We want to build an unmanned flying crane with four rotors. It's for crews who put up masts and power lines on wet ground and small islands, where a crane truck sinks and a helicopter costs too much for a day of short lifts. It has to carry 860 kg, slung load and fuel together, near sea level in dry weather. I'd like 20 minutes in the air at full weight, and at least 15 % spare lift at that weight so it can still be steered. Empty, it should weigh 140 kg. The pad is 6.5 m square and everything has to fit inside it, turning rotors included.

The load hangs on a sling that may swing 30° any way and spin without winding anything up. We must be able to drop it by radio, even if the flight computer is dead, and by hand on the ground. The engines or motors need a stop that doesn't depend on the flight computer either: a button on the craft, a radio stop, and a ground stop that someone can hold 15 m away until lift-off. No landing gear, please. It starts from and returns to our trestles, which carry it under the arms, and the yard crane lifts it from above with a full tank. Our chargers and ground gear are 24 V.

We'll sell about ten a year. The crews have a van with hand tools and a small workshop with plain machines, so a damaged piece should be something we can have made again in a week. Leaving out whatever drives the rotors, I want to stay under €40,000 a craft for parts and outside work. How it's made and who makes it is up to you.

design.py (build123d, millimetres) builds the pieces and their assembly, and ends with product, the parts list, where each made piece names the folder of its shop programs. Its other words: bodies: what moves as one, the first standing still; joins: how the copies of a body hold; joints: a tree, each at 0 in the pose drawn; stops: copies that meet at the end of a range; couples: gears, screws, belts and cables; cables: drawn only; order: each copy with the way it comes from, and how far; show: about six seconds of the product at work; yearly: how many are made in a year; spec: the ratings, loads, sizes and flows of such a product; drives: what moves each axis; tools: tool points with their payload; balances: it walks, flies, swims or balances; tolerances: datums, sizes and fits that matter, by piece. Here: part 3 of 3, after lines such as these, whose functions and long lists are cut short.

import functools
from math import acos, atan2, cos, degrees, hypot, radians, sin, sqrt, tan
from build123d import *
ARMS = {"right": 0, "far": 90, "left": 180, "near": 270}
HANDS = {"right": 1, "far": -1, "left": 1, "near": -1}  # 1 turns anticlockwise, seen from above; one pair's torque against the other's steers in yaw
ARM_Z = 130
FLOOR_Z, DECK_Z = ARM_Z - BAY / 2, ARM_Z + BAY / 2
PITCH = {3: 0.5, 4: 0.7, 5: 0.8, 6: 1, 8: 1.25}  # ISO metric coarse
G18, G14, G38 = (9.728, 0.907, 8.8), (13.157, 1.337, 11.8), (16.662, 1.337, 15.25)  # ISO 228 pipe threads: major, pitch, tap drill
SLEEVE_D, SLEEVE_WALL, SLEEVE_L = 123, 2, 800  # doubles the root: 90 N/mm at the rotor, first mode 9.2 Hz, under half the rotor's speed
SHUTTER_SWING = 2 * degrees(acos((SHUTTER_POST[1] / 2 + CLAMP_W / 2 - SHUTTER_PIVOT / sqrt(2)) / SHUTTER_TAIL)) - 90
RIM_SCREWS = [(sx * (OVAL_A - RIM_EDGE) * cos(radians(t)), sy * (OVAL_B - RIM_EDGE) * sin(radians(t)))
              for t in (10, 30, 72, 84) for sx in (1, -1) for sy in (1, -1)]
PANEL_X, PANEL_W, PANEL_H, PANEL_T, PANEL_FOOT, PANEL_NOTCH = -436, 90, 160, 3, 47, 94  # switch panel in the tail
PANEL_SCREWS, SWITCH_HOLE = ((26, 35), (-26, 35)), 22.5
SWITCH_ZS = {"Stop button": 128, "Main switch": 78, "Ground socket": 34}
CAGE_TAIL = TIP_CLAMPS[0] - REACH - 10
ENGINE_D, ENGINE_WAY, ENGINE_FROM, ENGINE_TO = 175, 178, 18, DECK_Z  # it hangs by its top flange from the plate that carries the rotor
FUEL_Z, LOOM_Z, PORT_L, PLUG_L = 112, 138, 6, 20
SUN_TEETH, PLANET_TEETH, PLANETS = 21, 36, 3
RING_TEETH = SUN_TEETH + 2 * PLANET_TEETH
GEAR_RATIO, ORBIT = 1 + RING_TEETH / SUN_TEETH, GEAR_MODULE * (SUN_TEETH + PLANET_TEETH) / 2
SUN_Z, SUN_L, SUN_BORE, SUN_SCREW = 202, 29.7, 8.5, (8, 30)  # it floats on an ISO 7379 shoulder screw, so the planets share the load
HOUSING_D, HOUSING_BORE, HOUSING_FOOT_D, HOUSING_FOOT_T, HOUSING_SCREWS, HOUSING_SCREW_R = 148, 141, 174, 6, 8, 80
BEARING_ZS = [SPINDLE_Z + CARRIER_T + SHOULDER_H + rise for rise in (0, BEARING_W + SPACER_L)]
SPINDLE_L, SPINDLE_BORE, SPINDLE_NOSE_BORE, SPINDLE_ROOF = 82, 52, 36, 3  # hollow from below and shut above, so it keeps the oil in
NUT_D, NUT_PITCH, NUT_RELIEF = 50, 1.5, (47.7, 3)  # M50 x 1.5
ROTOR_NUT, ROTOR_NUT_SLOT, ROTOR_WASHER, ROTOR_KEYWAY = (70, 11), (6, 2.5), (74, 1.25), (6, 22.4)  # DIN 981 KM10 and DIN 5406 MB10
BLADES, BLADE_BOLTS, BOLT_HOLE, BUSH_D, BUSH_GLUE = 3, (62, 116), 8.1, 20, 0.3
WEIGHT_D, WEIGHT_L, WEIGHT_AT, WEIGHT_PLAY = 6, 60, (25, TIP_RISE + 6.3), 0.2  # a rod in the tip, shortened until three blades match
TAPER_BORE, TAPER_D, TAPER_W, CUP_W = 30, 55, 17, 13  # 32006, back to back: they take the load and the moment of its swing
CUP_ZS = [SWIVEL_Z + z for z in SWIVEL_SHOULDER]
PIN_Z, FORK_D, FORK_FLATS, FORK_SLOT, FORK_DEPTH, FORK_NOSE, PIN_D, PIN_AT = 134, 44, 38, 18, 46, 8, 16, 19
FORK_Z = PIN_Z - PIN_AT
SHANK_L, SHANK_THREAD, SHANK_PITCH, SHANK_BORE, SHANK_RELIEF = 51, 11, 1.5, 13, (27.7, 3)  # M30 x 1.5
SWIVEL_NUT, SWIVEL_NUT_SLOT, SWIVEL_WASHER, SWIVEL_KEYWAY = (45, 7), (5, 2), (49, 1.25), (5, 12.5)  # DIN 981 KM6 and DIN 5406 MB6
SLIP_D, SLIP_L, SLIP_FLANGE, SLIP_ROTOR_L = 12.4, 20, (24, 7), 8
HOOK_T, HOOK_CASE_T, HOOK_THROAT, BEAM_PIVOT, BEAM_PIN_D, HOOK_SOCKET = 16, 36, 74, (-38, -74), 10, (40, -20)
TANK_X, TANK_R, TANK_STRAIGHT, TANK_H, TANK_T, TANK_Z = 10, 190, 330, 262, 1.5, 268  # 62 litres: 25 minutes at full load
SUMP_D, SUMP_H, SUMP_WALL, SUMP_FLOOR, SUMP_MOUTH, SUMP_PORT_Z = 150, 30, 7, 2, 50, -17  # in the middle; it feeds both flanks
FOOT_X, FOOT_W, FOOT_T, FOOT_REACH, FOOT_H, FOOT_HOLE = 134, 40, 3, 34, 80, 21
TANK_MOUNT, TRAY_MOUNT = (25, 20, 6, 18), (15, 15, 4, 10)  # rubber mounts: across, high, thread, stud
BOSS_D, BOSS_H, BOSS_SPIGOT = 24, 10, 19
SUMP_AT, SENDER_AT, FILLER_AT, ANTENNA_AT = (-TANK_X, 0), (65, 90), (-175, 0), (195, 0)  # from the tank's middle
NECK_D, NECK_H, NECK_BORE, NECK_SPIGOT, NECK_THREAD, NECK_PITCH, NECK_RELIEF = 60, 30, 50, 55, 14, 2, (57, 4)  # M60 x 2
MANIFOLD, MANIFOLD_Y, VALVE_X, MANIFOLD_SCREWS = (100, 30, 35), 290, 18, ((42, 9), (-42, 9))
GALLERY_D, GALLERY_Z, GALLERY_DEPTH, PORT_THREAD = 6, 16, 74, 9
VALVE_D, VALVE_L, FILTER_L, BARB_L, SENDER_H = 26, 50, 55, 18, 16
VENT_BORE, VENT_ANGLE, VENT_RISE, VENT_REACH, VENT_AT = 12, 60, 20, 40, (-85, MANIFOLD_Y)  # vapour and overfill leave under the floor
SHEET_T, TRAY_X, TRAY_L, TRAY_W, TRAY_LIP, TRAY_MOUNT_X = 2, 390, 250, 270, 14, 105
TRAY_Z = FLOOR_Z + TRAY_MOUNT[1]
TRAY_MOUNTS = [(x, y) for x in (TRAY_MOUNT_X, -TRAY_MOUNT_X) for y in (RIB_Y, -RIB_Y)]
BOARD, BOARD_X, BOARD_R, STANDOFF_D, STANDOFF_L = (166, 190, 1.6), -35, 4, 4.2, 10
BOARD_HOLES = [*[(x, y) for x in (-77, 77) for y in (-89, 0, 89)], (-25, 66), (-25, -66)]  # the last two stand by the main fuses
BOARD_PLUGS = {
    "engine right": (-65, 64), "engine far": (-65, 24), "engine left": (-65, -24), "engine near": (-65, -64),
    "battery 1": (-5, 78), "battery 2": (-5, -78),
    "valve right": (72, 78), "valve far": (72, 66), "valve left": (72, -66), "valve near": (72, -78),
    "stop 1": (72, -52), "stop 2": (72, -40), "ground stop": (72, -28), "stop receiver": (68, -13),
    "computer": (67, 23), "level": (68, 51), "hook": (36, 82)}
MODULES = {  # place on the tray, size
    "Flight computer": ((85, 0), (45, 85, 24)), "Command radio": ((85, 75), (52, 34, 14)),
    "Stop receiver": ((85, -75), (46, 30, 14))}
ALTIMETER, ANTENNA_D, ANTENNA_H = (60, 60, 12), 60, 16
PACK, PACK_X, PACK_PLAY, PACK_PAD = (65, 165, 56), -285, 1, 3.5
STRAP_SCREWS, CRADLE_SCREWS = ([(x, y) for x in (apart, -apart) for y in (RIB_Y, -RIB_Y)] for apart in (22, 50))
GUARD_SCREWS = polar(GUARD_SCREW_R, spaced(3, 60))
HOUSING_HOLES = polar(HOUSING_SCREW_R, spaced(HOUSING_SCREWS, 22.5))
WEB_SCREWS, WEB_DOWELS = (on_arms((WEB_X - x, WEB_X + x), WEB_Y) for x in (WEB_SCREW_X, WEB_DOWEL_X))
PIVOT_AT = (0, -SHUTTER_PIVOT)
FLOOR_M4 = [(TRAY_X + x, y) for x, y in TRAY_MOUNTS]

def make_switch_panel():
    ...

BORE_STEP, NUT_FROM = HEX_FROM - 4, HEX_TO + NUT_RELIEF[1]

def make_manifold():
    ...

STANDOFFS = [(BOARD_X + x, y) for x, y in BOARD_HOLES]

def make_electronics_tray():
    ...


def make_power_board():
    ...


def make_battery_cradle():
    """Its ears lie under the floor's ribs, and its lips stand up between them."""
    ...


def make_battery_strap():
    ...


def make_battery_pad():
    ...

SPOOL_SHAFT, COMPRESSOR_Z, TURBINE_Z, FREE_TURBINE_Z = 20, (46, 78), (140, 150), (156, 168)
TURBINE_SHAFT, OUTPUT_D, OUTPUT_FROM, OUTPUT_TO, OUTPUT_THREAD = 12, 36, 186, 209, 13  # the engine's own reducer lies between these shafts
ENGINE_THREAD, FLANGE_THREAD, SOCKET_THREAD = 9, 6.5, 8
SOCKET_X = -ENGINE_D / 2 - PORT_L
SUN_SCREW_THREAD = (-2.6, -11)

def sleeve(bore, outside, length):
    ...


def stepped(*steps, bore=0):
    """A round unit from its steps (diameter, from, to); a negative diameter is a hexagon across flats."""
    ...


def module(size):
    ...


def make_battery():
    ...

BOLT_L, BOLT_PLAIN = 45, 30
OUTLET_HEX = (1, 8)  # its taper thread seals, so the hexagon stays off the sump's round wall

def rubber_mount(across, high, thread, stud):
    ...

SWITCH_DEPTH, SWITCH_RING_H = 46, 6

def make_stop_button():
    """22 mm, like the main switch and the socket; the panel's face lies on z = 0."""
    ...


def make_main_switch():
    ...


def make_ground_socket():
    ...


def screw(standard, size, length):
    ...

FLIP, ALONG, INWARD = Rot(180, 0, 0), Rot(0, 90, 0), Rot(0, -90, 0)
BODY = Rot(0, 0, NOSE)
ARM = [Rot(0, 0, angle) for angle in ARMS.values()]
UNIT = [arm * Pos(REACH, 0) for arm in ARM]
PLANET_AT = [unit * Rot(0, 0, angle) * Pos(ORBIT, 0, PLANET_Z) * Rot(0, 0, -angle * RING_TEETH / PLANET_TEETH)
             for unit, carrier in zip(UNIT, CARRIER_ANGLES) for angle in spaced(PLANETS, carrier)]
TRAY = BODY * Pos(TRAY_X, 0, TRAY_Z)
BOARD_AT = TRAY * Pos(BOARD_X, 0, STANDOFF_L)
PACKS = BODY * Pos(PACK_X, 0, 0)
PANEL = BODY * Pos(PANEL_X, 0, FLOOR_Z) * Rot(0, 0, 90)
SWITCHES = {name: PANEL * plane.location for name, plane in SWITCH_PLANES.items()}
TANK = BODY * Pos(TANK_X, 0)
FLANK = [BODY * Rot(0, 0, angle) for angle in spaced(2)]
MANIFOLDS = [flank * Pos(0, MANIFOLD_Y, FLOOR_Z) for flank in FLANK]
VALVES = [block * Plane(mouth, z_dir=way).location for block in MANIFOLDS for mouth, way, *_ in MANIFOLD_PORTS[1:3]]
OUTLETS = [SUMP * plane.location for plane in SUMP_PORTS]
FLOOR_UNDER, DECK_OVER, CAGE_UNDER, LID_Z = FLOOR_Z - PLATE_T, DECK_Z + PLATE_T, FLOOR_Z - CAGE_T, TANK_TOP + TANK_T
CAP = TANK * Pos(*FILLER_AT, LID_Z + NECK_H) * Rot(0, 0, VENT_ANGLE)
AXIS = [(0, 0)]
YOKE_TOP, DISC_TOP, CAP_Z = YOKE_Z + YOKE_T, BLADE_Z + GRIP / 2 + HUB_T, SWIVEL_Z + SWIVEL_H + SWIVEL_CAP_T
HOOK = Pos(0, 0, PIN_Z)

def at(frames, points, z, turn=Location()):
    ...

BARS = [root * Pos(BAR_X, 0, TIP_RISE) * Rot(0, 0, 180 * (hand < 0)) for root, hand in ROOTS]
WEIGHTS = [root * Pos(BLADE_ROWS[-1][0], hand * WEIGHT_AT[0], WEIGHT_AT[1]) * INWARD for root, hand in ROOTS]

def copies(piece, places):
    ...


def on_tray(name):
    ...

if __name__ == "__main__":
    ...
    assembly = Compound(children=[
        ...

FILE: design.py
        *copies(stepped((G14[0], -SUMP_WALL, OUTLET_HEX[0]), (-14, *OUTLET_HEX), (9, OUTLET_HEX[1], OUTLET_HEX[1] + BARB_L), bore=6), OUTLETS),  # Outlet barb
        *copies(make_manifold(), MANIFOLDS),  # Manifold
        *copies(screw("ISO4762", 5, 40), at(MANIFOLDS, MANIFOLD_SCREWS, MANIFOLD[2])),  # Manifold screw
        *copies(stepped((G14[0], -8, 0), (28, 0, FILTER_L), (9, FILTER_L, FILTER_L + BARB_L), bore=6), at(MANIFOLDS, AXIS, MANIFOLD[2])),  # Fuel filter
        *copies(stepped((G18[0], -7, 0), (VALVE_D, 0, VALVE_L), (7, VALVE_L, VALVE_L + BARB_L), bore=4), VALVES),  # Fuel valve
        *copies(stepped((G18[0], -8, 0), (-13, 0, 6)), at(MANIFOLDS, [(MANIFOLD[0] / 2, 0)], GALLERY_Z, ALONG)),  # Drain plug
        *copies(rubber_mount(*TRAY_MOUNT), at([BODY], FLOOR_M4, FLOOR_Z)),  # Tray mount
        TRAY * make_electronics_tray(),  # Electronics tray-1
        *copies(screw("ISO4762", 4, 6), at([TRAY], TRAY_MOUNTS, SHEET_T)),  # Tray screw
        *copies(sleeve(3, STANDOFF_D, STANDOFF_L), at([TRAY], STANDOFFS, 0)),  # Standoff
        BOARD_AT * make_power_board(),  # Power board-1
        *copies(screw("ISO4762", 3, 6), at([BOARD_AT], BOARD_HOLES, BOARD[2])),  # Board screw
        on_tray("Flight computer"),  # Flight computer-1
        on_tray("Command radio"),  # Command radio-1
        on_tray("Stop receiver"),  # Stop receiver-1
        TRAY * Pos(*MODULES["Flight computer"][0]) * FLIP * module(ALTIMETER),  # Radar altimeter-1
        TANK * Pos(*ANTENNA_AT, LID_Z) * stepped((ANTENNA_D, 0, ANTENNA_H)),  # Satellite receiver-1
        PACKS * Pos(0, 0, FLOOR_UNDER - SHEET_T) * make_battery_cradle(),  # Battery cradle-1
        *copies(screw("ISO4762", 5, 8), at([PACKS], CRADLE_SCREWS, FLOOR_UNDER - SHEET_T, FLIP)),  # Cradle screw
        *copies(make_battery(), at([PACKS], [(PACK[0] / 2, 0), (-PACK[0] / 2, 0)], FLOOR_UNDER)),  # Battery
        PACKS * Pos(0, 0, FLOOR_UNDER + PACK[2]) * make_battery_pad(),  # Battery pad-1
        PACKS * Pos(0, 0, FLOOR_Z) * make_battery_strap(),  # Battery strap-1
        *copies(screw("ISO4762", 5, 8), at([PACKS], STRAP_SCREWS, FLOOR_Z + SHEET_T)),  # Strap screw
        PANEL * make_switch_panel(),  # Switch panel-1
        *copies(screw("ISO4762", 5, 8), at([PANEL], PANEL_SCREWS, PANEL_T)),  # Panel screw
        SWITCHES["Stop button"] * make_stop_button(),  # Stop button-1
        SWITCHES["Main switch"] * make_main_switch(),  # Main switch-1
        SWITCHES["Ground socket"] * make_ground_socket(),  # Ground socket-1
        *copies(sleeve(22, 29, SWITCH_RING_H), at(SWITCHES.values(), AXIS, -PANEL_T - SWITCH_RING_H)),  # Stop ring
    ])


# ================================================================ Product
UP, DOWN = [0, 0, 1], [0, 0, -1]
BRIGHT, BLACK, STAINLESS, BLADE_PAINT = "aluminium", "#323234 anodised", "stainless steel", "#2f2d2c paint"
BRONZE, BELLY_PAINT = "#5a5144 anodised", "#cfe6f5 paint"
A7075, A6061, A5052 = "aluminium 7075-T6", "aluminium 6061-T6", "aluminium 5052-H32"
S304, S420, CRMO, GEAR_STEEL = "stainless steel 304", "stainless steel 420", "alloy steel 42CrMo4", "case-hardening steel 16MnCr5"


def thread(male, d, pitch, start, end):
    return {"male": male, "d": d, "pitch": pitch, "from": list(start), "to": list(end)}


def axial(male, d, pitch, start, end):
    return [thread(male, d, pitch, (0, 0, start), (0, 0, end))]

MADE = {  # material, finish
    "Floor plate": (A7075, BRIGHT), "Deck plate": (A7075, BRIGHT), "Shear web": (A7075, BRIGHT),
    "Belly panel": ("plywood", BELLY_PAINT), "Shutter": (A5052, BELLY_PAINT), "Shutter spacer": ("acetal (POM)", "white plastic"),
    "Dome": ("ASA", "#4a403b plastic"), "Switch panel": (A5052, BRIGHT),
    "Arm tube": (A7075, "#3a3532 paint"), "Root sleeve": (A7075, BRIGHT), "Tube insert": (A6061, BRIGHT), "Clamp half": (A7075, BRIGHT),
    "Lower cage plate": (A7075, BRIGHT), "Upper cage plate": (A7075, BRIGHT), "Post": (A6061, BRIGHT),
    "Engine collar": (A7075, BRIGHT), "Intake guard": ("PA12", "#3a3836 plastic"),
    "Sun gear": (GEAR_STEEL, "steel"), "Planet gear": (GEAR_STEEL, "steel"), "Ring gear": (CRMO, "blackened steel"),
    "Planet washer": ("phosphor bronze", "bronze"), "Spindle": (CRMO, "blackened steel"), "Inner spacer": (S420, STAINLESS),
    "Bearing housing": (A7075, BRONZE), "Yoke": (A7075, BRIGHT), "Upright": (A7075, BRIGHT),
    "Lower hub disc": (A7075, BLACK), "Upper hub disc": (A7075, BLACK),
    "Left-hand blade": ("ash", BLADE_PAINT), "Right-hand blade": ("ash", BLADE_PAINT), "Nose bar": ("brass C260", BLADE_PAINT),
    "Tip weight": ("brass C360", BLADE_PAINT), "Root cheek": (A7075, BLACK), "Root bush": (A6061, BRIGHT),
    "Swivel housing": (A7075, BRIGHT), "Swivel cap": (A5052, BRIGHT), "Swivel fork": (CRMO, "blackened steel"),
    "Tank shell": (A5052, BRIGHT), "Tank bottom": (A5052, BRIGHT), "Tank top": (A5052, BRIGHT), "Tank baffle": (A5052, BRIGHT),
    "Long baffle": (A5052, BRIGHT), "Tank sump": (A6061, BRIGHT), "Tank foot": (A5052, BRIGHT), "Tank boss": (A6061, BRIGHT),
    "Filler neck": (A6061, BRIGHT), "Manifold": (A6061, BRIGHT), "Electronics tray": (A5052, BRIGHT),
    "Power board": ("FR4", "green plastic"), "Battery cradle": (A5052, BRIGHT), "Battery strap": (A5052, BRIGHT),
    "Battery pad": ("foam", "black foam")}
STANDARD = {  # screws in tapped holes go in with thread locker; clamp bolts and studs take 20 N m, in nuts of class 10
    "Clamp bolt": "ISO4762 M8x180 10.9", "Clamp nut": "ISO7040 M8", "Belly stud": "ROD M8x200 10.9", "Belly nut": "ISO7040 M8",
    "Clamp screw": "ISO4762 M6x16", "Web screw": "ISO4762 M5x16", "Clocking screw": "ISO4762 M6x25", "Rim screw": "ISO7380 M5x10",
    "Rim washer": "ISO7089 M5", "Post screw": "ISO4762 M8x20", "Collar screw": "ISO4762 M5x20", "Guard screw": "ISO4762 M4x12",
    "Housing screw": "ISO4762 M5x20", "Planet screw": "ISO7380 M6x12", "Yoke screw": "ISO4762 M6x20", "Mount nut": "ISO7040 M6",
    "Shutter post": "STANDOFF M4x16", "Wave washer": "DIN137 M8", "Shutter screw": "ISO4762 M4x12",
    "Upright screw": "ISO10642 M6x16", "Trim screw": "ISO4762 M5x10", "Swivel screw": "ISO4762 M5x16", "Pin clip": "DIN6799 12",
    "Foot screw": "ISO4762 M6x10", "Manifold screw": "ISO4762 M5x40", "Tray screw": "ISO4762 M4x6", "Standoff": "STANDOFF M3x10",
    "Board screw": "ISO4762 M3x6", "Strap screw": "ISO4762 M5x8", "Cradle screw": "ISO4762 M5x8", "Panel screw": "ISO4762 M5x8"}
DOWELS = {"Upright dowel": "ISO2338 6x16", "Key dowel": "ISO2338 4x16", "Bar pin": "ISO2338 3x8"}


def bought(name, material, finish, grams, threads=None, **more):
    return {"bought": name, "material": material, "finish": finish, "grams": grams,
            **({"threads": threads} if threads else {}), **more}


def mount_threads(across, high, size, stud):
    return axial(True, size, PITCH[size], 0, -stud) + axial(False, size, PITCH[size], high, high - 1.5 * size)


ENGINE = ("free-turbine turboshaft engine with reducer 6:1 for either hand, 52 kW at 7060 rpm, take-off 62 kW, 175 x 202, built to order, "
          "with starter motor, fuel and oil pumps, encoder and control unit, 24 V 300 W")
BEARING = "angular-contact ball bearing 71912, 60 x 85 x 13"
NEEDLE_BEARING = "drawn cup needle bearing HK2020, 20 x 26 x 20"
TAPER = "taper roller bearing 32006, 30 x 55 x 17"
CARGO_HOOK = "keeperless cargo hook 1600 kg, latch with release motor and hand lever, load sensor, 24 V 40 W"
SLIP_RING = "capsule slip ring 12.4 x 20, 6 ways, 2 A each"
BUTTON = "latching red mushroom stop switch for a 22 mm hole, two contacts, breaks 24 V 3 A"
M12_PLUG, RING_THREAD = axial(True, 12, 1, 0, -SOCKET_THREAD), axial(True, 22, 1.5, 0, -13)
UNITS = {
    "Engine case": bought(ENGINE, S304, STAINLESS, 6950, [
        *[thread(False, 5, PITCH[5], (x, y, ENGINE_TO), (x, y, ENGINE_TO - FLANGE_THREAD)) for x, y in HOUSING_HOLES],
        *[thread(False, 4, PITCH[4], (x, y, ENGINE_FROM), (x, y, ENGINE_FROM + ENGINE_THREAD)) for x, y in GUARD_SCREWS],
        thread(False, 12, 1, (SOCKET_X, 0, LOOM_Z), (SOCKET_X + SOCKET_THREAD + 1, 0, LOOM_Z))]),
    "Engine spool": bought(ENGINE, S304, STAINLESS, 1000),
    "Power turbine": bought(ENGINE, S304, STAINLESS, 300),
    "Engine shaft": bought(ENGINE, GEAR_STEEL, "steel", 150, axial(False, 6, PITCH[6], SUN_Z, SUN_Z - OUTPUT_THREAD)),
    "Web dowel": bought("hardened dowel pin 6 m6 x 16, steel, ISO 8734", "hardened steel, 60 HRC", "ground steel", 3.55),
    "Sun screw": bought("shoulder screw 8 x 30, M6, ISO 7379, 12.9", CRMO, "blackened steel", 19, axial(True, 6, PITCH[6], *SUN_SCREW_THREAD)),
    "Needle cup": bought(NEEDLE_BEARING, GEAR_STEEL, "steel", 13.2),
    "Needles": bought(NEEDLE_BEARING, "bearing steel 100Cr6", "steel", 10.8),
    "Planet race": bought("hardened and ground inner ring IR 17 x 20 x 20.5", "bearing steel 100Cr6", "ground steel", 14),
    "Thrust washer": bought("hardened thrust washer AS 1730, 17 x 30 x 1", "spring steel", "steel", 4),
    "Shaft seal": bought("rotary shaft seal 70 x 90 x 10, type A, FKM", "rubber FKM", "black rubber", 55),
    "Rotor nut": bought("slotted lock nut DIN 981 KM10, M50 x 1.5", "steel C45", "zinc steel", 140, axial(False, NUT_D, NUT_PITCH, 0, ROTOR_NUT[1])),
    "Rotor washer": bought("tab washer DIN 5406 MB10", "steel DC01", "zinc steel", 16),
    "Loom plug": bought("keyed hybrid plug M12, 2 power and 4 signal contacts, 16 A", "brass C360", "nickel", 25, M12_PLUG),
    "Intake mesh": bought("woven wire strainer cup 146 x 17, 1.4 mm opening", S304, "#8d8a88 stainless steel", 45),
    "Blade bolt": bought("wheel stud M8 x 45 with knurled neck, 10.9", "bolt steel 23MnB4", "zinc steel", 21, axial(True, 8, PITCH[8], BOLT_PLAIN, BOLT_L)),
    "Blade nut": bought("all-metal prevailing-torque lock nut M8, to ISO 7042", "bolt steel 23MnB4", "zinc steel", 5, axial(False, 8, PITCH[8], 0, 8)),
    "Bearing outer ring": bought(BEARING, "bearing steel 100Cr6", "steel", 85),
    "Bearing inner ring": bought(BEARING, "bearing steel 100Cr6", "steel", 100),
    "Grommet": bought("rubber grommet for a 64 mm hole, 64 x 57, 2 mm panel", "rubber NBR", "black rubber", 8, flexible=True),
    "Belly washer": bought("large or penny washer ISO7093 M8, 24 x 2, zinc steel", "mild steel S235", "zinc steel", 6),
    "Shutter washer": bought("large or penny washer M4, 16 x 1.2, zinc steel", "mild steel S235", "zinc steel", 2),
    "Lifting eye": bought("eye nut DIN 582 M8, 140 kg", "steel C45", "zinc steel", 50, axial(False, 8, PITCH[8], 0, 12)),
    "Swivel cup": bought(TAPER, "bearing steel 100Cr6", "ground steel", 56),
    "Swivel cone": bought(TAPER, "bearing steel 100Cr6", "ground steel", 114),
    "Swivel nut": bought("slotted lock nut DIN 981 KM6, M30 x 1.5", "steel C45", "steel", 43, axial(False, TAPER_BORE, SHANK_PITCH, 0, SWIVEL_NUT[1])),
    "Tab washer": bought("tab washer DIN 5406 MB6", "steel DC01", "steel", 8),
    "Slip ring stator": bought(SLIP_RING, "ABS", "black plastic", 8),
    "Slip ring rotor": bought(SLIP_RING, "ABS", "black plastic", 2),
    "Hook": bought(CARGO_HOOK, A7075, "#c0281e paint", 800),
    "Load beam": bought(CARGO_HOOK, CRMO, "zinc steel", 220),
    "Hook pin": bought("headed load pin 16 x 45, grooved, hardened", CRMO, "zinc steel", 80),
    "Filler cap": bought("fuel cap M60 x 2 with seal and swivelling vent barb, for 13 mm hose", A6061, BRIGHT, 80, axial(False, NECK_D, NECK_PITCH, -NECK_THREAD, 0)),
    "Vent outlet": bought("hose barb G3/8 with flame trap, for 13 mm hose", A6061, BRIGHT, 15, axial(True, *G38[:2], 0, -9)),
    "Level sender": bought("capacitive fuel level sensor G1/4, 260 long, 24 V", A6061, BRIGHT, 90, axial(True, *G14[:2], 0, -9)),
    "Tank mount": bought("anti-vibration mount 25 x 20, M6 stud and socket, chloroprene", "mild steel S235", "black rubber", 28, mount_threads(*TANK_MOUNT)),
    "Tray mount": bought("anti-vibration mount 15 x 15, M4 stud and socket, chloroprene", "mild steel S235", "black rubber", 8, mount_threads(*TRAY_MOUNT)),
    "Outlet barb": bought("hose barb R1/4 with thread sealant, for 8 mm hose", "brass C360", "brass", 18, axial(True, *G14[:2], OUTLET_HEX[0], -SUMP_WALL)),
    "Fuel coupling": bought("dry-break refuelling plug G1/4 with seal, FKM, shut when uncoupled", S304, STAINLESS, 40, axial(True, *G14[:2], 0, -8)),
    "Fuel filter": bought("fuel filter 40 micron, G1/4 with seal, for 8 mm hose", A6061, BRIGHT, 55, axial(True, *G14[:2], 0, -8)),
    "Fuel valve": bought("in-line solenoid fuel valve G1/8, closed at rest, FKM seals, 24 V 5 W", "brass C360", "black plastic", 90, axial(True, *G18[:2], 0, -7)),
    "Drain plug": bought("drain plug G1/8 with seal, hexagon head", "brass C360", "brass", 8, axial(True, *G18[:2], 0, -8)),
    "Flight computer": bought("flight computer with two inertial units, two supply inputs, barometer and serial ports, 5 V 3 W", "ABS", "black plastic", 90),
    "Command radio": bought("command and telemetry radio 900 MHz, 5 V 2 W", "ABS", "grey plastic", 30),
    "Stop receiver": bought("flight termination receiver with two relay contacts, 5 V 0.5 W", "ABS", "#c0281e plastic", 25),
    "Radar altimeter": bought("radar altimeter 24 GHz, 5 V 2 W", "ABS", "white plastic", 60),
    "Satellite receiver": bought("satellite receiver with compass, 5 V 0.5 W", "ABS", "black plastic", 45),
    "Battery": bought("lithium battery pack 24 V 10 Ah 60 A, with protection board, thermistor and enable input", "ABS", "blue plastic", 1250),
    "Stop button": bought(BUTTON, "PA6", "red plastic", 50, RING_THREAD),
    "Main switch": bought("key switch for a 22 mm hole, two contacts, 24 V 3 A", "PA6", "black plastic", 50, RING_THREAD),
    "Ground socket": bought("keyed pull-away socket for a 22 mm hole, 2 contacts", "PA6", "black plastic", 25, RING_THREAD),
    "Stop ring": bought("fixing ring M22 x 1.5", "PA6", "grey plastic", 4, axial(False, 22, 1.5, 0, SWITCH_RING_H))}
PIECES = {
    **{name: {"folder": name.lower().replace(" ", "_").replace("-", "_"), "material": material, "finish": finish}
       for name, (material, finish) in MADE.items()},
    **{name: {"bought": size, "finish": "zinc steel"} for name, size in STANDARD.items()},
    **{name: {"bought": size, "finish": STAINLESS} for name, size in DOWELS.items()}, **UNITS}
PIECES["Spindle"]["threads"] = axial(True, NUT_D, NUT_PITCH, SPINDLE_L - 1.2, NUT_FROM)


def named(piece, count=1, group=0, skip=0):
    """The copies of a piece in one of several groups of that count."""
    return [f"{piece}-{skip + group * count + n + 1}" for n in range(count)]


def blades(k):
    return named("Left-hand blade" if list(HANDS.values())[k] > 0 else "Right-hand blade", BLADES, k // 2)


def put(what, way, travel):
    return {"put": [what] if isinstance(what, str) else what, "from": list(way), "travel": travel}


def first(what):
    return {"put": [what]}


def way_of(place, way=UP, length=1):
    return [round(length * v, 6) for v in Vector(way).transform(Plane(place).reverse_transform, True)]


def point_of(place, *point):
    return [round(v, 2) for v in (place * Pos(*point)).position]


ROTOR_PARTS = {
    "Spindle": 1, "Thrust washer": 3, "Planet race": 3, "Needles": 3, "Planet washer": 3, "Planet screw": 3, "Bearing inner ring": 2,
    "Inner spacer": 2, "Yoke": 1, "Rotor washer": 1, "Rotor nut": 1, "Upright": 2, "Yoke screw": 4, "Upright screw": 4,
    "Lower hub disc": 1, "Upper hub disc": 1, "Trim screw": 3,
    "Nose bar": 3, "Bar pin": 6, "Tip weight": 3, "Root cheek": 6, "Root bush": 6, "Key dowel": 3, "Blade bolt": 6, "Blade nut": 6}
BODIES = {"frame": ["Floor plate-1"], "shutter": ["Shutter-1", *named("Shutter post", 2), "Shutter washer-1", "Shutter screw-1"],
          "swivel": ["Swivel fork-1", "Swivel nut-1", "Tab washer-1", *named("Swivel cone", 2), "Slip ring rotor-1", "Hook pin-1", "Pin clip-1"],
          "hook": ["Hook-1"], "beam": ["Load beam-1"]}
OPEN = int(10 * SHUTTER_SWING) / 10
JOINTS = [
    {"name": "shutter", "type": "hinge", "on": "frame", "moves": "shutter", "at": point_of(BODY, *PIVOT_AT, FLOOR_Z), "axis": UP,
     "range": [0, OPEN], "holds_by": ["Wave washer-1", "Shutter washer-1"]},
    {"name": "swivel", "type": "hinge", "on": "frame", "moves": "swivel", "at": [0, 0, CUP_ZS[1]], "axis": UP},
    {"name": "hook swing", "type": "hinge", "on": "swivel", "moves": "hook", "at": [0, 0, PIN_Z], "axis": [0, 1, 0], "slack": True},
    {"name": "release", "type": "hinge", "on": "hook", "moves": "beam", "at": point_of(HOOK, BEAM_PIVOT[0], 0, BEAM_PIVOT[1]),
     "axis": [0, 1, 0], "range": [0, 70], "after": {"shutter": OPEN}}]
STOPS = [{"joint": "shutter", "at": angle, "between": ["Shutter post-2", "Floor plate-1"]} for angle in (0, OPEN)]
# The hook's latch carries the load; its motor trips the latch, and shuts the empty beam again.
DRIVES = [{"joint": "release", "by": ["Hook-1", "Load beam-1"], "rated": 2, "peak": 4, "speed": 180, "brake": True}]
COUPLES, JOINS = [], []  # the arms need no join: the bolts draw the clamp halves shut on them
# Only gas joins spool and rotor. Reaction pipes would need nozzles 0.7 m out, so the gas turns a free turbine and two gear stages
# 52 kW give the rotor 376 N m at 1300 rpm, where the blades take 360 N m and lift 2.66 kN: 1085 kg in all, for a take-off mass of 1020 kg.
# The 62 kW of take-off give 417 N m at 1400 rpm and lift 1255 kg, which is the margin for control.
ENGINE_RATIO, GEAR_EFFICIENCY, RATINGS = 6, 0.985, ((52, 1300), (62, 1400))  # kW at the engine's shaft, rpm of the rotor
RATED, PEAK = (round(9550 * power * GEAR_EFFICIENCY / speed) for power, speed in RATINGS)


def upright_dowels(k, end):
    return named("Upright dowel", 2, k, end * 2 * len(ARMS))


def spinning(body, on, place, z, way):
    return {"name": body, "type": "hinge", "on": on, "moves": body, "at": point_of(place, 0, 0, z), "axis": [0, 0, way]}


for k, (side, hand) in enumerate(HANDS.items()):
    (rotor, sun, turbine, spool), n = (f"{side} {part}" for part in ("rotor", "sun", "turbine", "spool")), k + 1
    BODIES[rotor] = [*[copy for piece, count in ROTOR_PARTS.items() for copy in named(piece, count, k)],
                     *upright_dowels(k, 0), *upright_dowels(k, 1), *blades(k)]
    BODIES[sun] = [f"Engine shaft-{n}", f"Sun gear-{n}", f"Sun screw-{n}"]
    BODIES[turbine], BODIES[spool] = [f"Power turbine-{n}"], [f"Engine spool-{n}"]
    JOINTS += [spinning(body, "frame", UNIT[k], z, way) for body, z, way in (
        (rotor, BEARING_ZS[1], hand), (sun, SUN_Z, hand), (turbine, FREE_TURBINE_Z[1], 1), (spool, ARM_Z, 1))]
    for j, (wheel, cup) in enumerate(zip(named("Planet gear", PLANETS, k), named("Needle cup", PLANETS, k))):
        planet = f"{side} planet {j + 1}"
        BODIES[planet] = [wheel, cup]
        JOINTS.append(spinning(planet, rotor, PLANET_AT[PLANETS * k + j], 0, hand))
        JOINS.append([cup, wheel, "press"])
        COUPLES.append({"follows": planet, "drive": rotor, "ratio": -RING_TEETH / PLANET_TEETH, "between": [wheel, f"Ring gear-{n}"], "planet": True})
    COUPLES += [{"follows": sun, "drive": rotor, "ratio": GEAR_RATIO, "between": [f"Sun gear-{n}", wheel], "planet": True},
                {"follows": turbine, "drive": sun, "ratio": hand * ENGINE_RATIO, "between": [f"Power turbine-{n}", f"Engine shaft-{n}"], "unit": True}]
    DRIVES.append({"joint": rotor, "by": [f"Engine case-{n}", f"Power turbine-{n}"], "rated": RATED, "peak": PEAK, "speed": 6 * RATINGS[1][1]})
    for insert, rubber in zip(named("Tube insert", 2, k), named("Grommet", 2, k)):
        JOINS += [[insert, f"Arm tube-{n}", "glue"], [rubber, insert, "snap"]]
    JOINS += [[f"Root sleeve-{n}", f"Arm tube-{n}", "glue"],
              *[[pin, upright, "press"] for end in (0, 1) for pin, upright in zip(upright_dowels(k, end), named("Upright", 2, k))]]
    for piece, count, host in (
            ("Bearing outer ring", 2, "Bearing housing"), ("Shaft seal", 1, "Bearing housing"), ("Bearing inner ring", 2, "Spindle"),
            ("Key dowel", 3, "Lower hub disc"), ("Blade bolt", 6, "Lower hub disc")):
        JOINS += [[copy, f"{host}-{n}", "press"] for copy in named(piece, count, k)]
    for j, blade in enumerate(blades(k)):
        b = BLADES * k + j
        bonded = (*named("Root bush", 6, k)[j::BLADES], *named("Root cheek", 2, b), f"Nose bar-{b + 1}", f"Tip weight-{b + 1}")
        JOINS += [*[[copy, blade, "glue"] for copy in bonded], *[[pin, f"Nose bar-{b + 1}", "press"] for pin in named("Bar pin", 2, b)]]
JOINS += [[pin, f"Shear web-{n % 16 // 4 * 2 + n % 2 + 1}", "press"] for n, pin in enumerate(named("Web dowel", 2 * len(WEB_DOWELS)))]
JOINS += [[pin, plate, "press"] for k, plate in enumerate(("Floor plate-1", "Deck plate-1")) for pin in named("Web dowel", len(WEB_DOWELS), k)]
BAFFLES = [*named("Tank baffle", 2), "Long baffle-1"]
JOINS += [[a, b, "weld"] for a, b in (
    *[(wall, end) for wall in (*named("Tank shell", 2), *BAFFLES) for end in ("Tank bottom-1", "Tank top-1")],
    named("Tank shell", 2), *zip(named("Tank baffle", 2), named("Tank shell", 2)),
    *[(f"Tank foot-{foot}", f"Tank shell-{shell}") for foot, shell in ((1, 1), (2, 2), (3, 2), (4, 1))],
    *zip(named("Tank boss", 2), ("Tank bottom-1", "Tank top-1")), ("Tank sump-1", "Tank bottom-1"), ("Filler neck-1", "Tank top-1"))]
JOINS += [[standoff, "Electronics tray-1", "press"] for standoff in named("Standoff", len(STANDOFFS))]
JOINS += [[post, "Shutter-1", "press"] for post in named("Shutter post", 2)]
# The modules and the satellite receiver sit on double-sided damping tape, which is too thin to draw
JOINS += [[f"{name}-1", "Electronics tray-1", "glue"] for name in (*MODULES, "Radar altimeter")]
JOINS += [["Satellite receiver-1", "Tank top-1", "glue"], ["Battery pad-1", "Battery strap-1", "glue"], ["Pin clip-1", "Hook pin-1", "snap"],
          ["Slip ring stator-1", "Swivel cap-1", "glue"], ["Slip ring rotor-1", "Swivel fork-1", "glue"],
          *[[cup, "Swivel housing-1", "press"] for cup in named("Swivel cup", 2)],
          *[[cone, "Swivel fork-1", "press"] for cone in named("Swivel cone", 2)]]


# ---------------------------------------------------------------- Order of assembly
def arm_steps(k):
    n, halves = k + 1, named("Clamp half", 8, k)
    steps = [first(f"Arm tube-{n}"), put(f"Root sleeve-{n}", way_of(ARM[k], (-1, 0, 0)), SLEEVE_L + 10)]
    for insert, travel in ((2 * k + 1, 180), (2 * k + 2, 60)):
        steps += [put(f"{piece}-{insert}", way_of(ARM[k], (1, 0, 0)), travel) for piece in ("Tube insert", "Grommet")]
    return [put(halves[:2], UP, 80), put(named("Clamp screw", 2, k), DOWN, 20), put(named("Shear web", 2, k), UP, 170),
            put(named("Web screw", 4, k), DOWN, 20), put(named("Web dowel", 4, k), DOWN, 20),
            {"group": f"arm {n}", "steps": steps}, put(f"@arm {n}", UP, 160), put(halves[4:6], UP, 80)]


def neck_steps(k):
    """The planets go on the spindle, and the spindle into its housing."""
    n, spacers = k + 1, named("Inner spacer", 2, k)
    low, high = zip(*(named(f"Bearing {which} ring", 2, k) for which in ("outer", "inner")))
    planets = list(zip(*(named(piece, PLANETS, k) for piece in ("Planet gear", "Needle cup", "Needles"))))
    carrier = [first(f"Spindle-{n}"), *[put(named(piece, PLANETS, k), DOWN, 25) for piece in ("Thrust washer", "Planet race")],
               *[put(f"@{wheel}", DOWN, 25) for wheel, *_ in planets],
               *[put(named(piece, PLANETS, k), DOWN, 15) for piece in ("Planet washer", "Planet screw")]]
    neck = [first(f"Bearing housing-{n}"), put(list(low), DOWN, 45), put(f"@carrier {n}", DOWN, 105), put(spacers[0], UP, 65),
            put(list(high), UP, 50), put(spacers[1], UP, 40), put(f"Shaft seal-{n}", UP, 40)]
    return [*[{"group": wheel, "steps": [first(wheel), put(bearing, UP, 25)]} for wheel, *bearing in planets],
            {"group": f"carrier {n}", "steps": carrier}, {"group": f"neck {n}", "steps": neck}]


def unit_steps(k):
    """A power unit is built, plugged and hosed on the bench, and then slid onto its arm. Its flanges take anaerobic sealant."""
    n, halves = k + 1, named("Clamp half", 8, k)
    out, inward = (way_of(UNIT[k], way) for way in ((1, 0, 0), (-1, 0, 0)))
    head = [
        {"put": [f"{piece}-{n}" for piece in ("Engine case", "Engine spool", "Power turbine", "Engine shaft")]},
        put(f"Intake mesh-{n}", DOWN, 20), put(f"Intake guard-{n}", DOWN, 20), put(named("Guard screw", 3, k), DOWN, 25),
        put(f"Sun gear-{n}", UP, 10), put(f"Sun screw-{n}", UP, 45), put(f"Upper cage plate-{n}", UP, 35), put(f"Ring gear-{n}", UP, 35),
        put(f"@neck {n}", UP, 35), put(named("Housing screw", HOUSING_SCREWS, k), UP, 25), put(f"Loom plug-{n}", inward, 30)]
    unit = [
        first(f"Lower cage plate-{n}"), put(named("Post", 4, k), UP, 20), put(named("Post screw", 4, k), DOWN, 25),
        put(f"Engine collar-{n}", DOWN, 15), put(named("Collar screw", 4, k), DOWN, 25), put(f"@head {n}", UP, 220),
        put(named("Post screw", 4, k, 16), UP, 25), put(halves[3::4], inward, 160), put(halves[2::4], inward, 40),
        put(named("Clamp bolt", 4, k, 12), DOWN, 185), put(named("Clamp nut", 4, k, 12), UP, 25)]
    return [*neck_steps(k), {"group": f"head {n}", "steps": head}, {"group": f"unit {n}", "steps": unit},
            put(f"@unit {n}", out, 160), put(f"Clocking screw-{4 + n}", UP, 30)]


def rotor_steps(k):
    n, uprights = k + 1, named("Upright", 2, k)
    steps = [{"group": upright, "steps": [first(upright), put(low, DOWN, 15), put(high, UP, 15)]}
             for upright, low, high in zip(uprights, upright_dowels(k, 0), upright_dowels(k, 1))]
    yoke = [first(f"Yoke-{n}"), *[put(f"@{upright}", UP, 10) for upright in uprights], put(named("Yoke screw", 4, k), DOWN, 25)]
    hub = [first(f"Lower hub disc-{n}"), put(named("Blade bolt", 6, k), DOWN, BOLT_L + 5), put(named("Key dowel", 3, k), UP, 15)]
    steps += [{"group": f"yoke {n}", "steps": yoke}, put(f"@yoke {n}", UP, 35), put(f"Rotor washer-{n}", UP, 20), put(f"Rotor nut-{n}", UP, 20),
              {"group": f"hub {n}", "steps": hub}, put(f"@hub {n}", UP, 15), put(named("Upright screw", 4, k), UP, 20)]
    for j, blade in enumerate(blades(k)):
        b = BLADES * k + j
        its = [first(blade), put(f"Nose bar-{b + 1}", way_of(BARS[b], (0, 1, 0)), 25), put(named("Bar pin", 2, b), UP, 15),
               put(f"Tip weight-{b + 1}", way_of(WEIGHTS[b], DOWN), WEIGHT_L + 5), put(named("Root bush", 6, k)[j::BLADES], UP, 30),
               *[put(cheek, way, 10) for cheek, way in zip(named("Root cheek", 2, b), (DOWN, UP))]]
        steps += [{"group": blade, "steps": its}, put(f"@{blade}", UP, 55)]
    return steps + [put(f"Upper hub disc-{n}", UP, 25), put(named("Blade nut", 6, k), UP, 20), put(named("Trim screw", 3, k), UP, 15)]


def manifold_steps(k):
    steps = [first(f"Manifold-{k + 1}"), put(named("Fuel valve", 2, k), way_of(MANIFOLDS[k], (0, -1, 0)), 15),
             put(f"Drain plug-{k + 1}", way_of(MANIFOLDS[k], (1, 0, 0)), 15), put(f"Fuel filter-{k + 1}", UP, 15)]
    return [{"group": f"manifold {k + 1}", "steps": steps}, put(f"@manifold {k + 1}", UP, 40), put(named("Manifold screw", 2, k), UP, 45)]


TRAY_STEPS = [
    first("Electronics tray-1"), put(named("Standoff", len(STANDOFFS)), DOWN, 15), put("Power board-1", UP, 10),
    put(named("Board screw", len(STANDOFFS)), UP, 10), put([f"{name}-1" for name in MODULES], UP, 10), put("Radar altimeter-1", DOWN, 10)]
SHANK_STEPS = [first("Swivel fork-1"), put(["Swivel cup-1", "Swivel cone-1"], UP, SHANK_L + 5)]
DECK_STEPS = [
    first("Deck plate-1"), put("Swivel housing-1", UP, 60), put("@shank", DOWN, 70), put(["Swivel cup-2", "Swivel cone-2"], UP, 40),
    put("Tab washer-1", UP, 20), put("Swivel nut-1", UP, 20), put("Swivel cap-1", UP, 10), put(named("Swivel screw", 8), UP, 20),
    put(["Slip ring stator-1", "Slip ring rotor-1"], UP, 35), put(["Hook-1", "Load beam-1"], DOWN, 45),
    put("Hook pin-1", (0, 1, 0), 50), put("Pin clip-1", (-1, 0, 0), 20), put(named("Tank mount", 4), UP, 25), put(named("Mount nut", 4), DOWN, 20)]
TANK_STEPS = [
    first("Tank bottom-1"), put(["Tank boss-1", "Tank sump-1"], DOWN, 10), put("Tank shell-1", UP, 20), put("Tank shell-2", UP, TANK_H + 10),
    put(BAFFLES[:2], UP, TANK_H + 10), put(BAFFLES[2], UP, TANK_H + 10), put("Tank top-1", UP, 10), put(["Tank boss-2", "Filler neck-1"], UP, 10),
    *[put(named("Tank foot", 2, k), way_of(flank, (0, 1, 0)), 10) for k, flank in enumerate(FLANK)],
    *[put(barb, way_of(place), 15) for barb, place in zip(named("Outlet barb", 2), OUTLETS)], put("Fuel coupling-1", DOWN, 15),
    put("Level sender-1", UP, TANK_H + 10), put("Filler cap-1", UP, 20), put("Satellite receiver-1", UP, 10)]
PANEL_STEPS = [first("Switch panel-1"), put([f"{name}-1" for name in SWITCHES], way_of(PANEL, (0, 1, 0)), SWITCH_DEPTH + 5),
               put(named("Stop ring", len(SWITCHES)), way_of(PANEL, (0, -1, 0)), SWITCH_DEPTH)]
PACK_STEPS = [first("Battery cradle-1"), put("Battery-1", UP, 30), put("Battery-2", UP, 70)]
SHUTTER_STEPS = [first("Shutter-1"), put(named("Shutter post", 2), DOWN, 20), put("Shutter spacer-1", UP, 20)]
ORDER = [
    first("Floor plate-1"), *[step for k in range(len(ARMS)) for step in arm_steps(k)],
    put(named("Tray mount", 4), UP, 15), {"group": "tray", "steps": TRAY_STEPS}, put("@tray", UP, 30), put(named("Tray screw", 4), UP, 10),
    {"group": "strap", "steps": [first("Battery strap-1"), put("Battery pad-1", DOWN, 70)]}, put("@strap", UP, 20),
    put(named("Strap screw", 4), UP, 15), {"group": "panel", "steps": PANEL_STEPS}, put("@panel", UP, 20), put(named("Panel screw", 2), UP, 12),
    *manifold_steps(0), *manifold_steps(1), put("Vent outlet-1", UP, 15),
    {"group": "shank", "steps": SHANK_STEPS}, {"group": "deck", "steps": DECK_STEPS}, put("@deck", UP, 180),
    put(named("Clocking screw", 4), UP, 30), put(named("Web screw", 16, 1), UP, 20), put(named("Web dowel", 16, 1), UP, 20),
    put(named("Clamp bolt", 12), DOWN, 185), put(named("Clamp nut", 12), UP, 20), put(named("Belly stud", 4), UP, 205),
    put(named("Belly nut", 4, 2), UP, 15), put(named("Belly nut", 4), DOWN, 45), {"group": "shutter", "steps": SHUTTER_STEPS},
    put("@shutter", DOWN, 35), *[put(f"{piece}-1", UP, 15) for piece in ("Wave washer", "Shutter washer", "Shutter screw")],
    *[step for k in range(len(ARMS)) for step in (*unit_steps(k), *rotor_steps(k))],
    {"group": "tank", "steps": TANK_STEPS}, put("@tank", UP, 40), put(named("Foot screw", 4), UP, 15),
    put("Dome-1", UP, 580), put(named("Rim washer", len(RIM_SCREWS)), UP, 5), put(named("Rim screw", len(RIM_SCREWS)), UP, 12),
    {"group": "packs", "steps": PACK_STEPS}, put("@packs", DOWN, 70), put(named("Cradle screw", 4), DOWN, 12),
    put(named("Lifting eye", 4), UP, 15), put(named("Belly washer", 4, 1), DOWN, 30), put("Belly panel-1", DOWN, 40),
    put(named("Belly washer", 4), DOWN, 30), put(named("Belly nut", 4, 1), DOWN, 30)]


# ---------------------------------------------------------------- Hoses and leads
# Ear clips hold the hoses on their barbs and ties hold the leads; neither is drawn
def cable(d, finish, *corners, body="frame", last=None):
    """Through its corners, with bends of 3.3 diameters' radius; its last point may lie on another body."""
    corners = [Vector(corner) for corner in corners]
    ways = [(b - a).normalized() for a, b in zip(corners, corners[1:])]
    points = [(corners[0], ways[0])]
    for corner, before, after in zip(corners[1:], ways, ways[1:]):
        lead = 3.3 * d * tan(radians(before.get_angle(after) / 2))
        points += [(corner - before * lead, before), (corner + after * lead, after)]
    points.append((corners[-1], ways[-1]))
    bodies = [body] * (len(points) - 1) + [last or body]
    return {"d": d, "finish": finish,
            "through": [[on, [round(v, 2) for v in point], [round(v, 4) for v in way]] for on, (point, way) in zip(bodies, points)]}


def in_body(*points, side=1):
    return [point_of(BODY, x, side * y, z) for x, y, z in points]


def from_plug(name, z):
    """Out of a plug on the power board, straight up to a height."""
    return [point_of(BOARD_AT, *BOARD_PLUGS[name], height) for height in (BOARD[2] + PLUG_H, z - BOARD_AT.position.Z)]


def into_arm(x, y, z, fore=1):
    """From a corner in the room round the hook, along an arm."""
    return (fore * x, y, z), (fore * (x + 200), y + 200, z)


PLUG_H, GAP_Y, GAP_FROM, HOOK_ROOM = 10, 12, 220, 62  # the gaps between the inner clamps lead into the room round the hook
LOOM_TURN, HOSE_TURN, HOSE_Z = 76, 66, 118  # looms and hoses turn into the arms outside the hook's swing
CROSS_Z, VALVE_ZS, BATTERY_Z, STOP_Z, MODULE_Z = 163, (173, 181), 190, 200, 112
VALVE_Y, VALVE_Z, PACK_TOP = MANIFOLD_Y - MANIFOLD[1] / 2, FLOOR_Z + GALLERY_Z, FLOOR_UNDER + PACK[2]
HOSE, LEAD = "#b5482a rubber", "black rubber"
CABLES = []
for k, (name, (fore, side)) in enumerate(zip(ARMS, ((1, 1), (-1, 1), (-1, -1), (1, -1)))):
    plug, barb = ([point_of(UNIT[k], x, 0, z) for x in (2 * CAGE_TAIL, SOCKET_X - out)] for out, z in ((PLUG_L, LOOM_Z), (BARB_L, FUEL_Z)))
    if fore > 0:
        loom = from_plug(f"engine {name}", LOOM_Z) + in_body((GAP_FROM, GAP_Y, LOOM_Z), *into_arm(LOOM_TURN, GAP_Y, LOOM_Z), side=side)
    else:
        loom = from_plug(f"engine {name}", CROSS_Z) + in_body(
            (GAP_FROM, GAP_Y, CROSS_Z), (110, GAP_Y, CROSS_Z), (30, HOOK_ROOM, CROSS_Z), *into_arm(HOOK_ROOM, HOOK_ROOM, CROSS_Z, fore), side=side)
    valve_z, valve_end = VALVE_ZS[fore < 0], VALVE_Y - VALVE_L - BARB_L
    CABLES += [
        cable(9, LEAD, *loom, *plug),
        cable(10, HOSE, *in_body((fore * VALVE_X, valve_end, VALVE_Z), (fore * VALVE_X, valve_end - 10, VALVE_Z),
                                 *into_arm(GAP_Y, HOSE_TURN, HOSE_Z, fore), side=side), *barb),
        cable(4, LEAD, *from_plug(f"valve {name}", valve_z), *in_body(
            (GAP_FROM, VALVE_X, valve_z), (75, VALVE_X, valve_z), (fore * VALVE_X, 85, valve_z),
            (fore * VALVE_X, VALVE_Y - VALVE_L / 2, valve_z), (fore * VALVE_X, VALVE_Y - VALVE_L / 2, VALVE_Z + VALVE_D / 2), side=side))]
SWITCH_BACK = PANEL_X - PANEL_T + SWITCH_DEPTH
BUTTON_Z, KEY_SWITCH_Z, GROUND_Z = (FLOOR_Z + z for z in SWITCH_ZS.values())


def past_the_hook(y, room):
    return (-GAP_FROM, y, STOP_Z), (-75, y, STOP_Z), (0, room, STOP_Z), (75, y, STOP_Z), (GAP_FROM, y, STOP_Z)


for n, side in enumerate((1, -1)):
    outlet_z, pack_x = TANK_Z + SUMP_PORT_Z, PACK_X + side * (PACK[0] - 15)
    CABLES += [
        cable(12, HOSE, *in_body((0, SUMP_D / 2 + OUTLET_HEX[1] + BARB_L, outlet_z), (0, MANIFOLD_Y, outlet_z),
                                 (0, MANIFOLD_Y, FLOOR_Z + MANIFOLD[2] + FILTER_L + BARB_L), side=side)),
        cable(7, "#c0281e rubber", *in_body(
            (pack_x, 40, PACK_TOP), (pack_x, 40, BATTERY_Z), (40 - GAP_FROM, GAP_Y, BATTERY_Z), (-70, GAP_Y, BATTERY_Z), (0, HOOK_ROOM, BATTERY_Z),
            (70, GAP_Y, BATTERY_Z), (GAP_FROM, GAP_Y, BATTERY_Z), side=side), *from_plug(f"battery {n + 1}", BATTERY_Z)[::-1]),
        cable(3, LEAD, *in_body((SWITCH_BACK, 6, KEY_SWITCH_Z), (SWITCH_BACK + 20, 6, KEY_SWITCH_Z), (pack_x, 20, KEY_SWITCH_Z),
                                (pack_x, 20, PACK_TOP), side=side)),
        cable(4, LEAD, *in_body((SWITCH_BACK, 7, BUTTON_Z), (SWITCH_BACK + 20, 7, BUTTON_Z), (SWITCH_BACK + 60, 7, STOP_Z),
                                *past_the_hook(7, HOOK_ROOM + 4), side=side), *from_plug(f"stop {n + 1}", STOP_Z)[::-1])]


def from_module(name, x, y, z):
    (mx, my), size = MODULES[name]
    return [point_of(TRAY, mx + x, my + y, height) for height in (SHEET_T + size[2], z - TRAY_Z)]


UNDER_TANK, ALTIMETER_X = (DECK_OVER + TANK_Z) / 2, MODULES["Flight computer"][0][0]
SLIP_Z, FORK_LEAD_Z = CAP_Z + SLIP_FLANGE[1] / 2, FORK_Z + FORK_DEPTH - 5
VENT_Z, VENT_Y = LID_Z + NECK_H + VENT_RISE, TANK_R + 25
VENT_X = TANK_X + FILLER_AT[0] + VENT_Y / tan(radians(VENT_ANGLE))


def down_the_tank(side):
    x, y = FOOT_X - 70, TANK_R + 9
    return in_body((x, y - 50, LID_Z + 8), (x, y, LID_Z + 8), (x, y, UNDER_TANK), (x + 30, y - 50, UNDER_TANK), (250, 80, UNDER_TANK), side=side)

CABLES += [
    cable(18, "black rubber", point_of(CAP, VENT_REACH, 0, VENT_RISE), *in_body(
        (VENT_X, VENT_Y, VENT_Z), (VENT_X, VENT_Y, TANK_Z + 30), (*VENT_AT, ARM_Z + 30), (*VENT_AT, FLOOR_Z + 7 + BARB_L))),
    cable(4, LEAD, *in_body((SWITCH_BACK, 0, GROUND_Z), (SWITCH_BACK + 25, 0, GROUND_Z), (SWITCH_BACK + 25, 0, STOP_Z),
                            *past_the_hook(0, 8 - HOOK_ROOM)), *from_plug("ground stop", STOP_Z)[::-1]),
    cable(4, LEAD, *in_body((SLIP_FLANGE[0] / 2, 0, SLIP_Z), (250, 0, SLIP_Z)), *from_plug("hook", SLIP_Z)[::-1]),
    cable(3, LEAD, (0, 0, CAP_Z - SLIP_L - SLIP_ROTOR_L), (0, 0, FORK_LEAD_Z), (HOOK_SOCKET[0], 0, FORK_LEAD_Z),
          (HOOK_SOCKET[0], 0, PIN_Z + HOOK_SOCKET[1]), body="swivel", last="hook"),
    cable(4, LEAD, *[point_of(TANK, *SENDER_AT, LID_Z + BOSS_H + SENDER_H + rise) for rise in (0, 20)], *down_the_tank(1),
          *from_plug("level", UNDER_TANK)[::-1]),
    cable(4, LEAD, *[point_of(TANK, ANTENNA_AT[0], y, LID_Z + 8) for y in (-ANTENNA_D / 2, -ANTENNA_D)], *down_the_tank(-1),
          *from_module("Flight computer", 0, -25, UNDER_TANK)[::-1]),
    cable(6, LEAD, *from_plug("computer", MODULE_Z + 6), *from_module("Flight computer", 0, 18, MODULE_Z + 6)[::-1]),
    cable(4, LEAD, *from_plug("stop receiver", MODULE_Z), *from_module("Stop receiver", 0, 0, MODULE_Z)[::-1]),
    cable(4, LEAD, *from_module("Command radio", 10, 0, MODULE_Z), *from_module("Flight computer", 10, 30, MODULE_Z)[::-1]),
    cable(3, LEAD, *[point_of(TRAY, ALTIMETER_X + x, 0, z) for x, z in (
        (ALTIMETER[0] / 2, -ALTIMETER[2] / 2), (55, -ALTIMETER[2] / 2), (55, 16), (MODULES["Flight computer"][1][0] / 2, 16))])]


def spin(spools, rotors):
    return {f"{side} {part}": angle for side in ARMS for part, angle in (("spool", spools), ("rotor", rotors))}


HOOK_LOAD, SWING, THROAT = 8440, 30, [0, 0, PIN_Z - HOOK_THROAT]
product = {
    "name": "E.YO OneTon turbine-driven four-rotor crane",
    "yearly": 10,
    "pieces": PIECES,
    "bodies": BODIES,
    "joins": JOINS,
    "joints": JOINTS,
    "stops": STOPS,
    "couples": COUPLES,
    "drives": DRIVES,
    "tools": [{"on": "Hook-1", "at": THROAT, "payload_kg": 860}],
    "balances": True,  # it flies; it has no legs, and hangs by its eyes or lies on trestles under the arms
    # 24 V bus: two 10 Ah packs, each through its 7 mm lead, a 30 A fuse and an ideal diode, so that neither feeds the other; 12.5 A for
    #   each engine while it starts (one at a time), 3 A while it runs. The key switch shuts both packs off, by their 3 mm enable leads.
    # Engines: bus, a 15 A fuse and a plug each, then the 9 mm loom (power pair, its own serial pair, stop line) to the control unit,
    #   which drives starter, pumps and igniter, reads the spool's speed, the shaft's encoder and the gas and oil temperatures, and governs
    #   the rotor's speed. The engine's oil pump also feeds a jet under the planets; the mist wets the bearings, and the oil drains back.
    # 24 V stop rail, 1 A: two relays side by side, each with its own fuse, lead and contact of the stop button. A third relay, worked by
    #   the termination receiver or by a ground stop on a 15 m pull-away lead, drops both. The rail feeds each engine's fuel valve
    #   (4 mm lead) and stop line through a fuse of their own, so a stop cuts the fuel and leaves the controls alive for cooling down.
    # 5 V: two converters of 2 A feed the flight computer's two inputs (6 mm lead), and through it radio, satellite receiver and
    #   altimeter; a third, of 0.5 A, feeds the termination receiver alone (4 mm lead). No 5 V leaves the tray but by the computer.
    # Level sensor and cargo hook: bus, a fuse each, 4 mm leads, the hook's through the slip ring. The computer releases the load,
    #   and so does the termination receiver's second contact, on a fuse of its own. The rotors have no brake.
    "cables": CABLES,
    "order": ORDER,
    "show": [{"move": spin(360, 0), "seconds": 0.5}, {"move": {**spin(1080, 240), "shutter": OPEN}, "seconds": 1.5, "steady": True},
             {"move": {**spin(2160, 840), "swivel": 180}, "seconds": 2, "steady": True},
             {"move": {**spin(3240, 1440), "release": 70}, "seconds": 2, "steady": True}],
    # The webs' dowel holes are reamed through plate and web at once, on the jig.
    "tolerances": {"together": [["Deck plate", "Shear web"], ["Floor plate", "Shear web"]]},
    "spec": {"grams": 140000, "volts": 24,
             "loads": [{"on": "Hook-1", "newtons": HOOK_LOAD, "way": DOWN, "at": THROAT},
                       {"on": "Hook-1", "newtons": HOOK_LOAD, "way": way_of(Rot(SWING, 0, 0), DOWN), "at": THROAT},
                       {"on": "Lower hub disc-1", "newtons": 3080, "way": UP}]},  # one of four alike
}
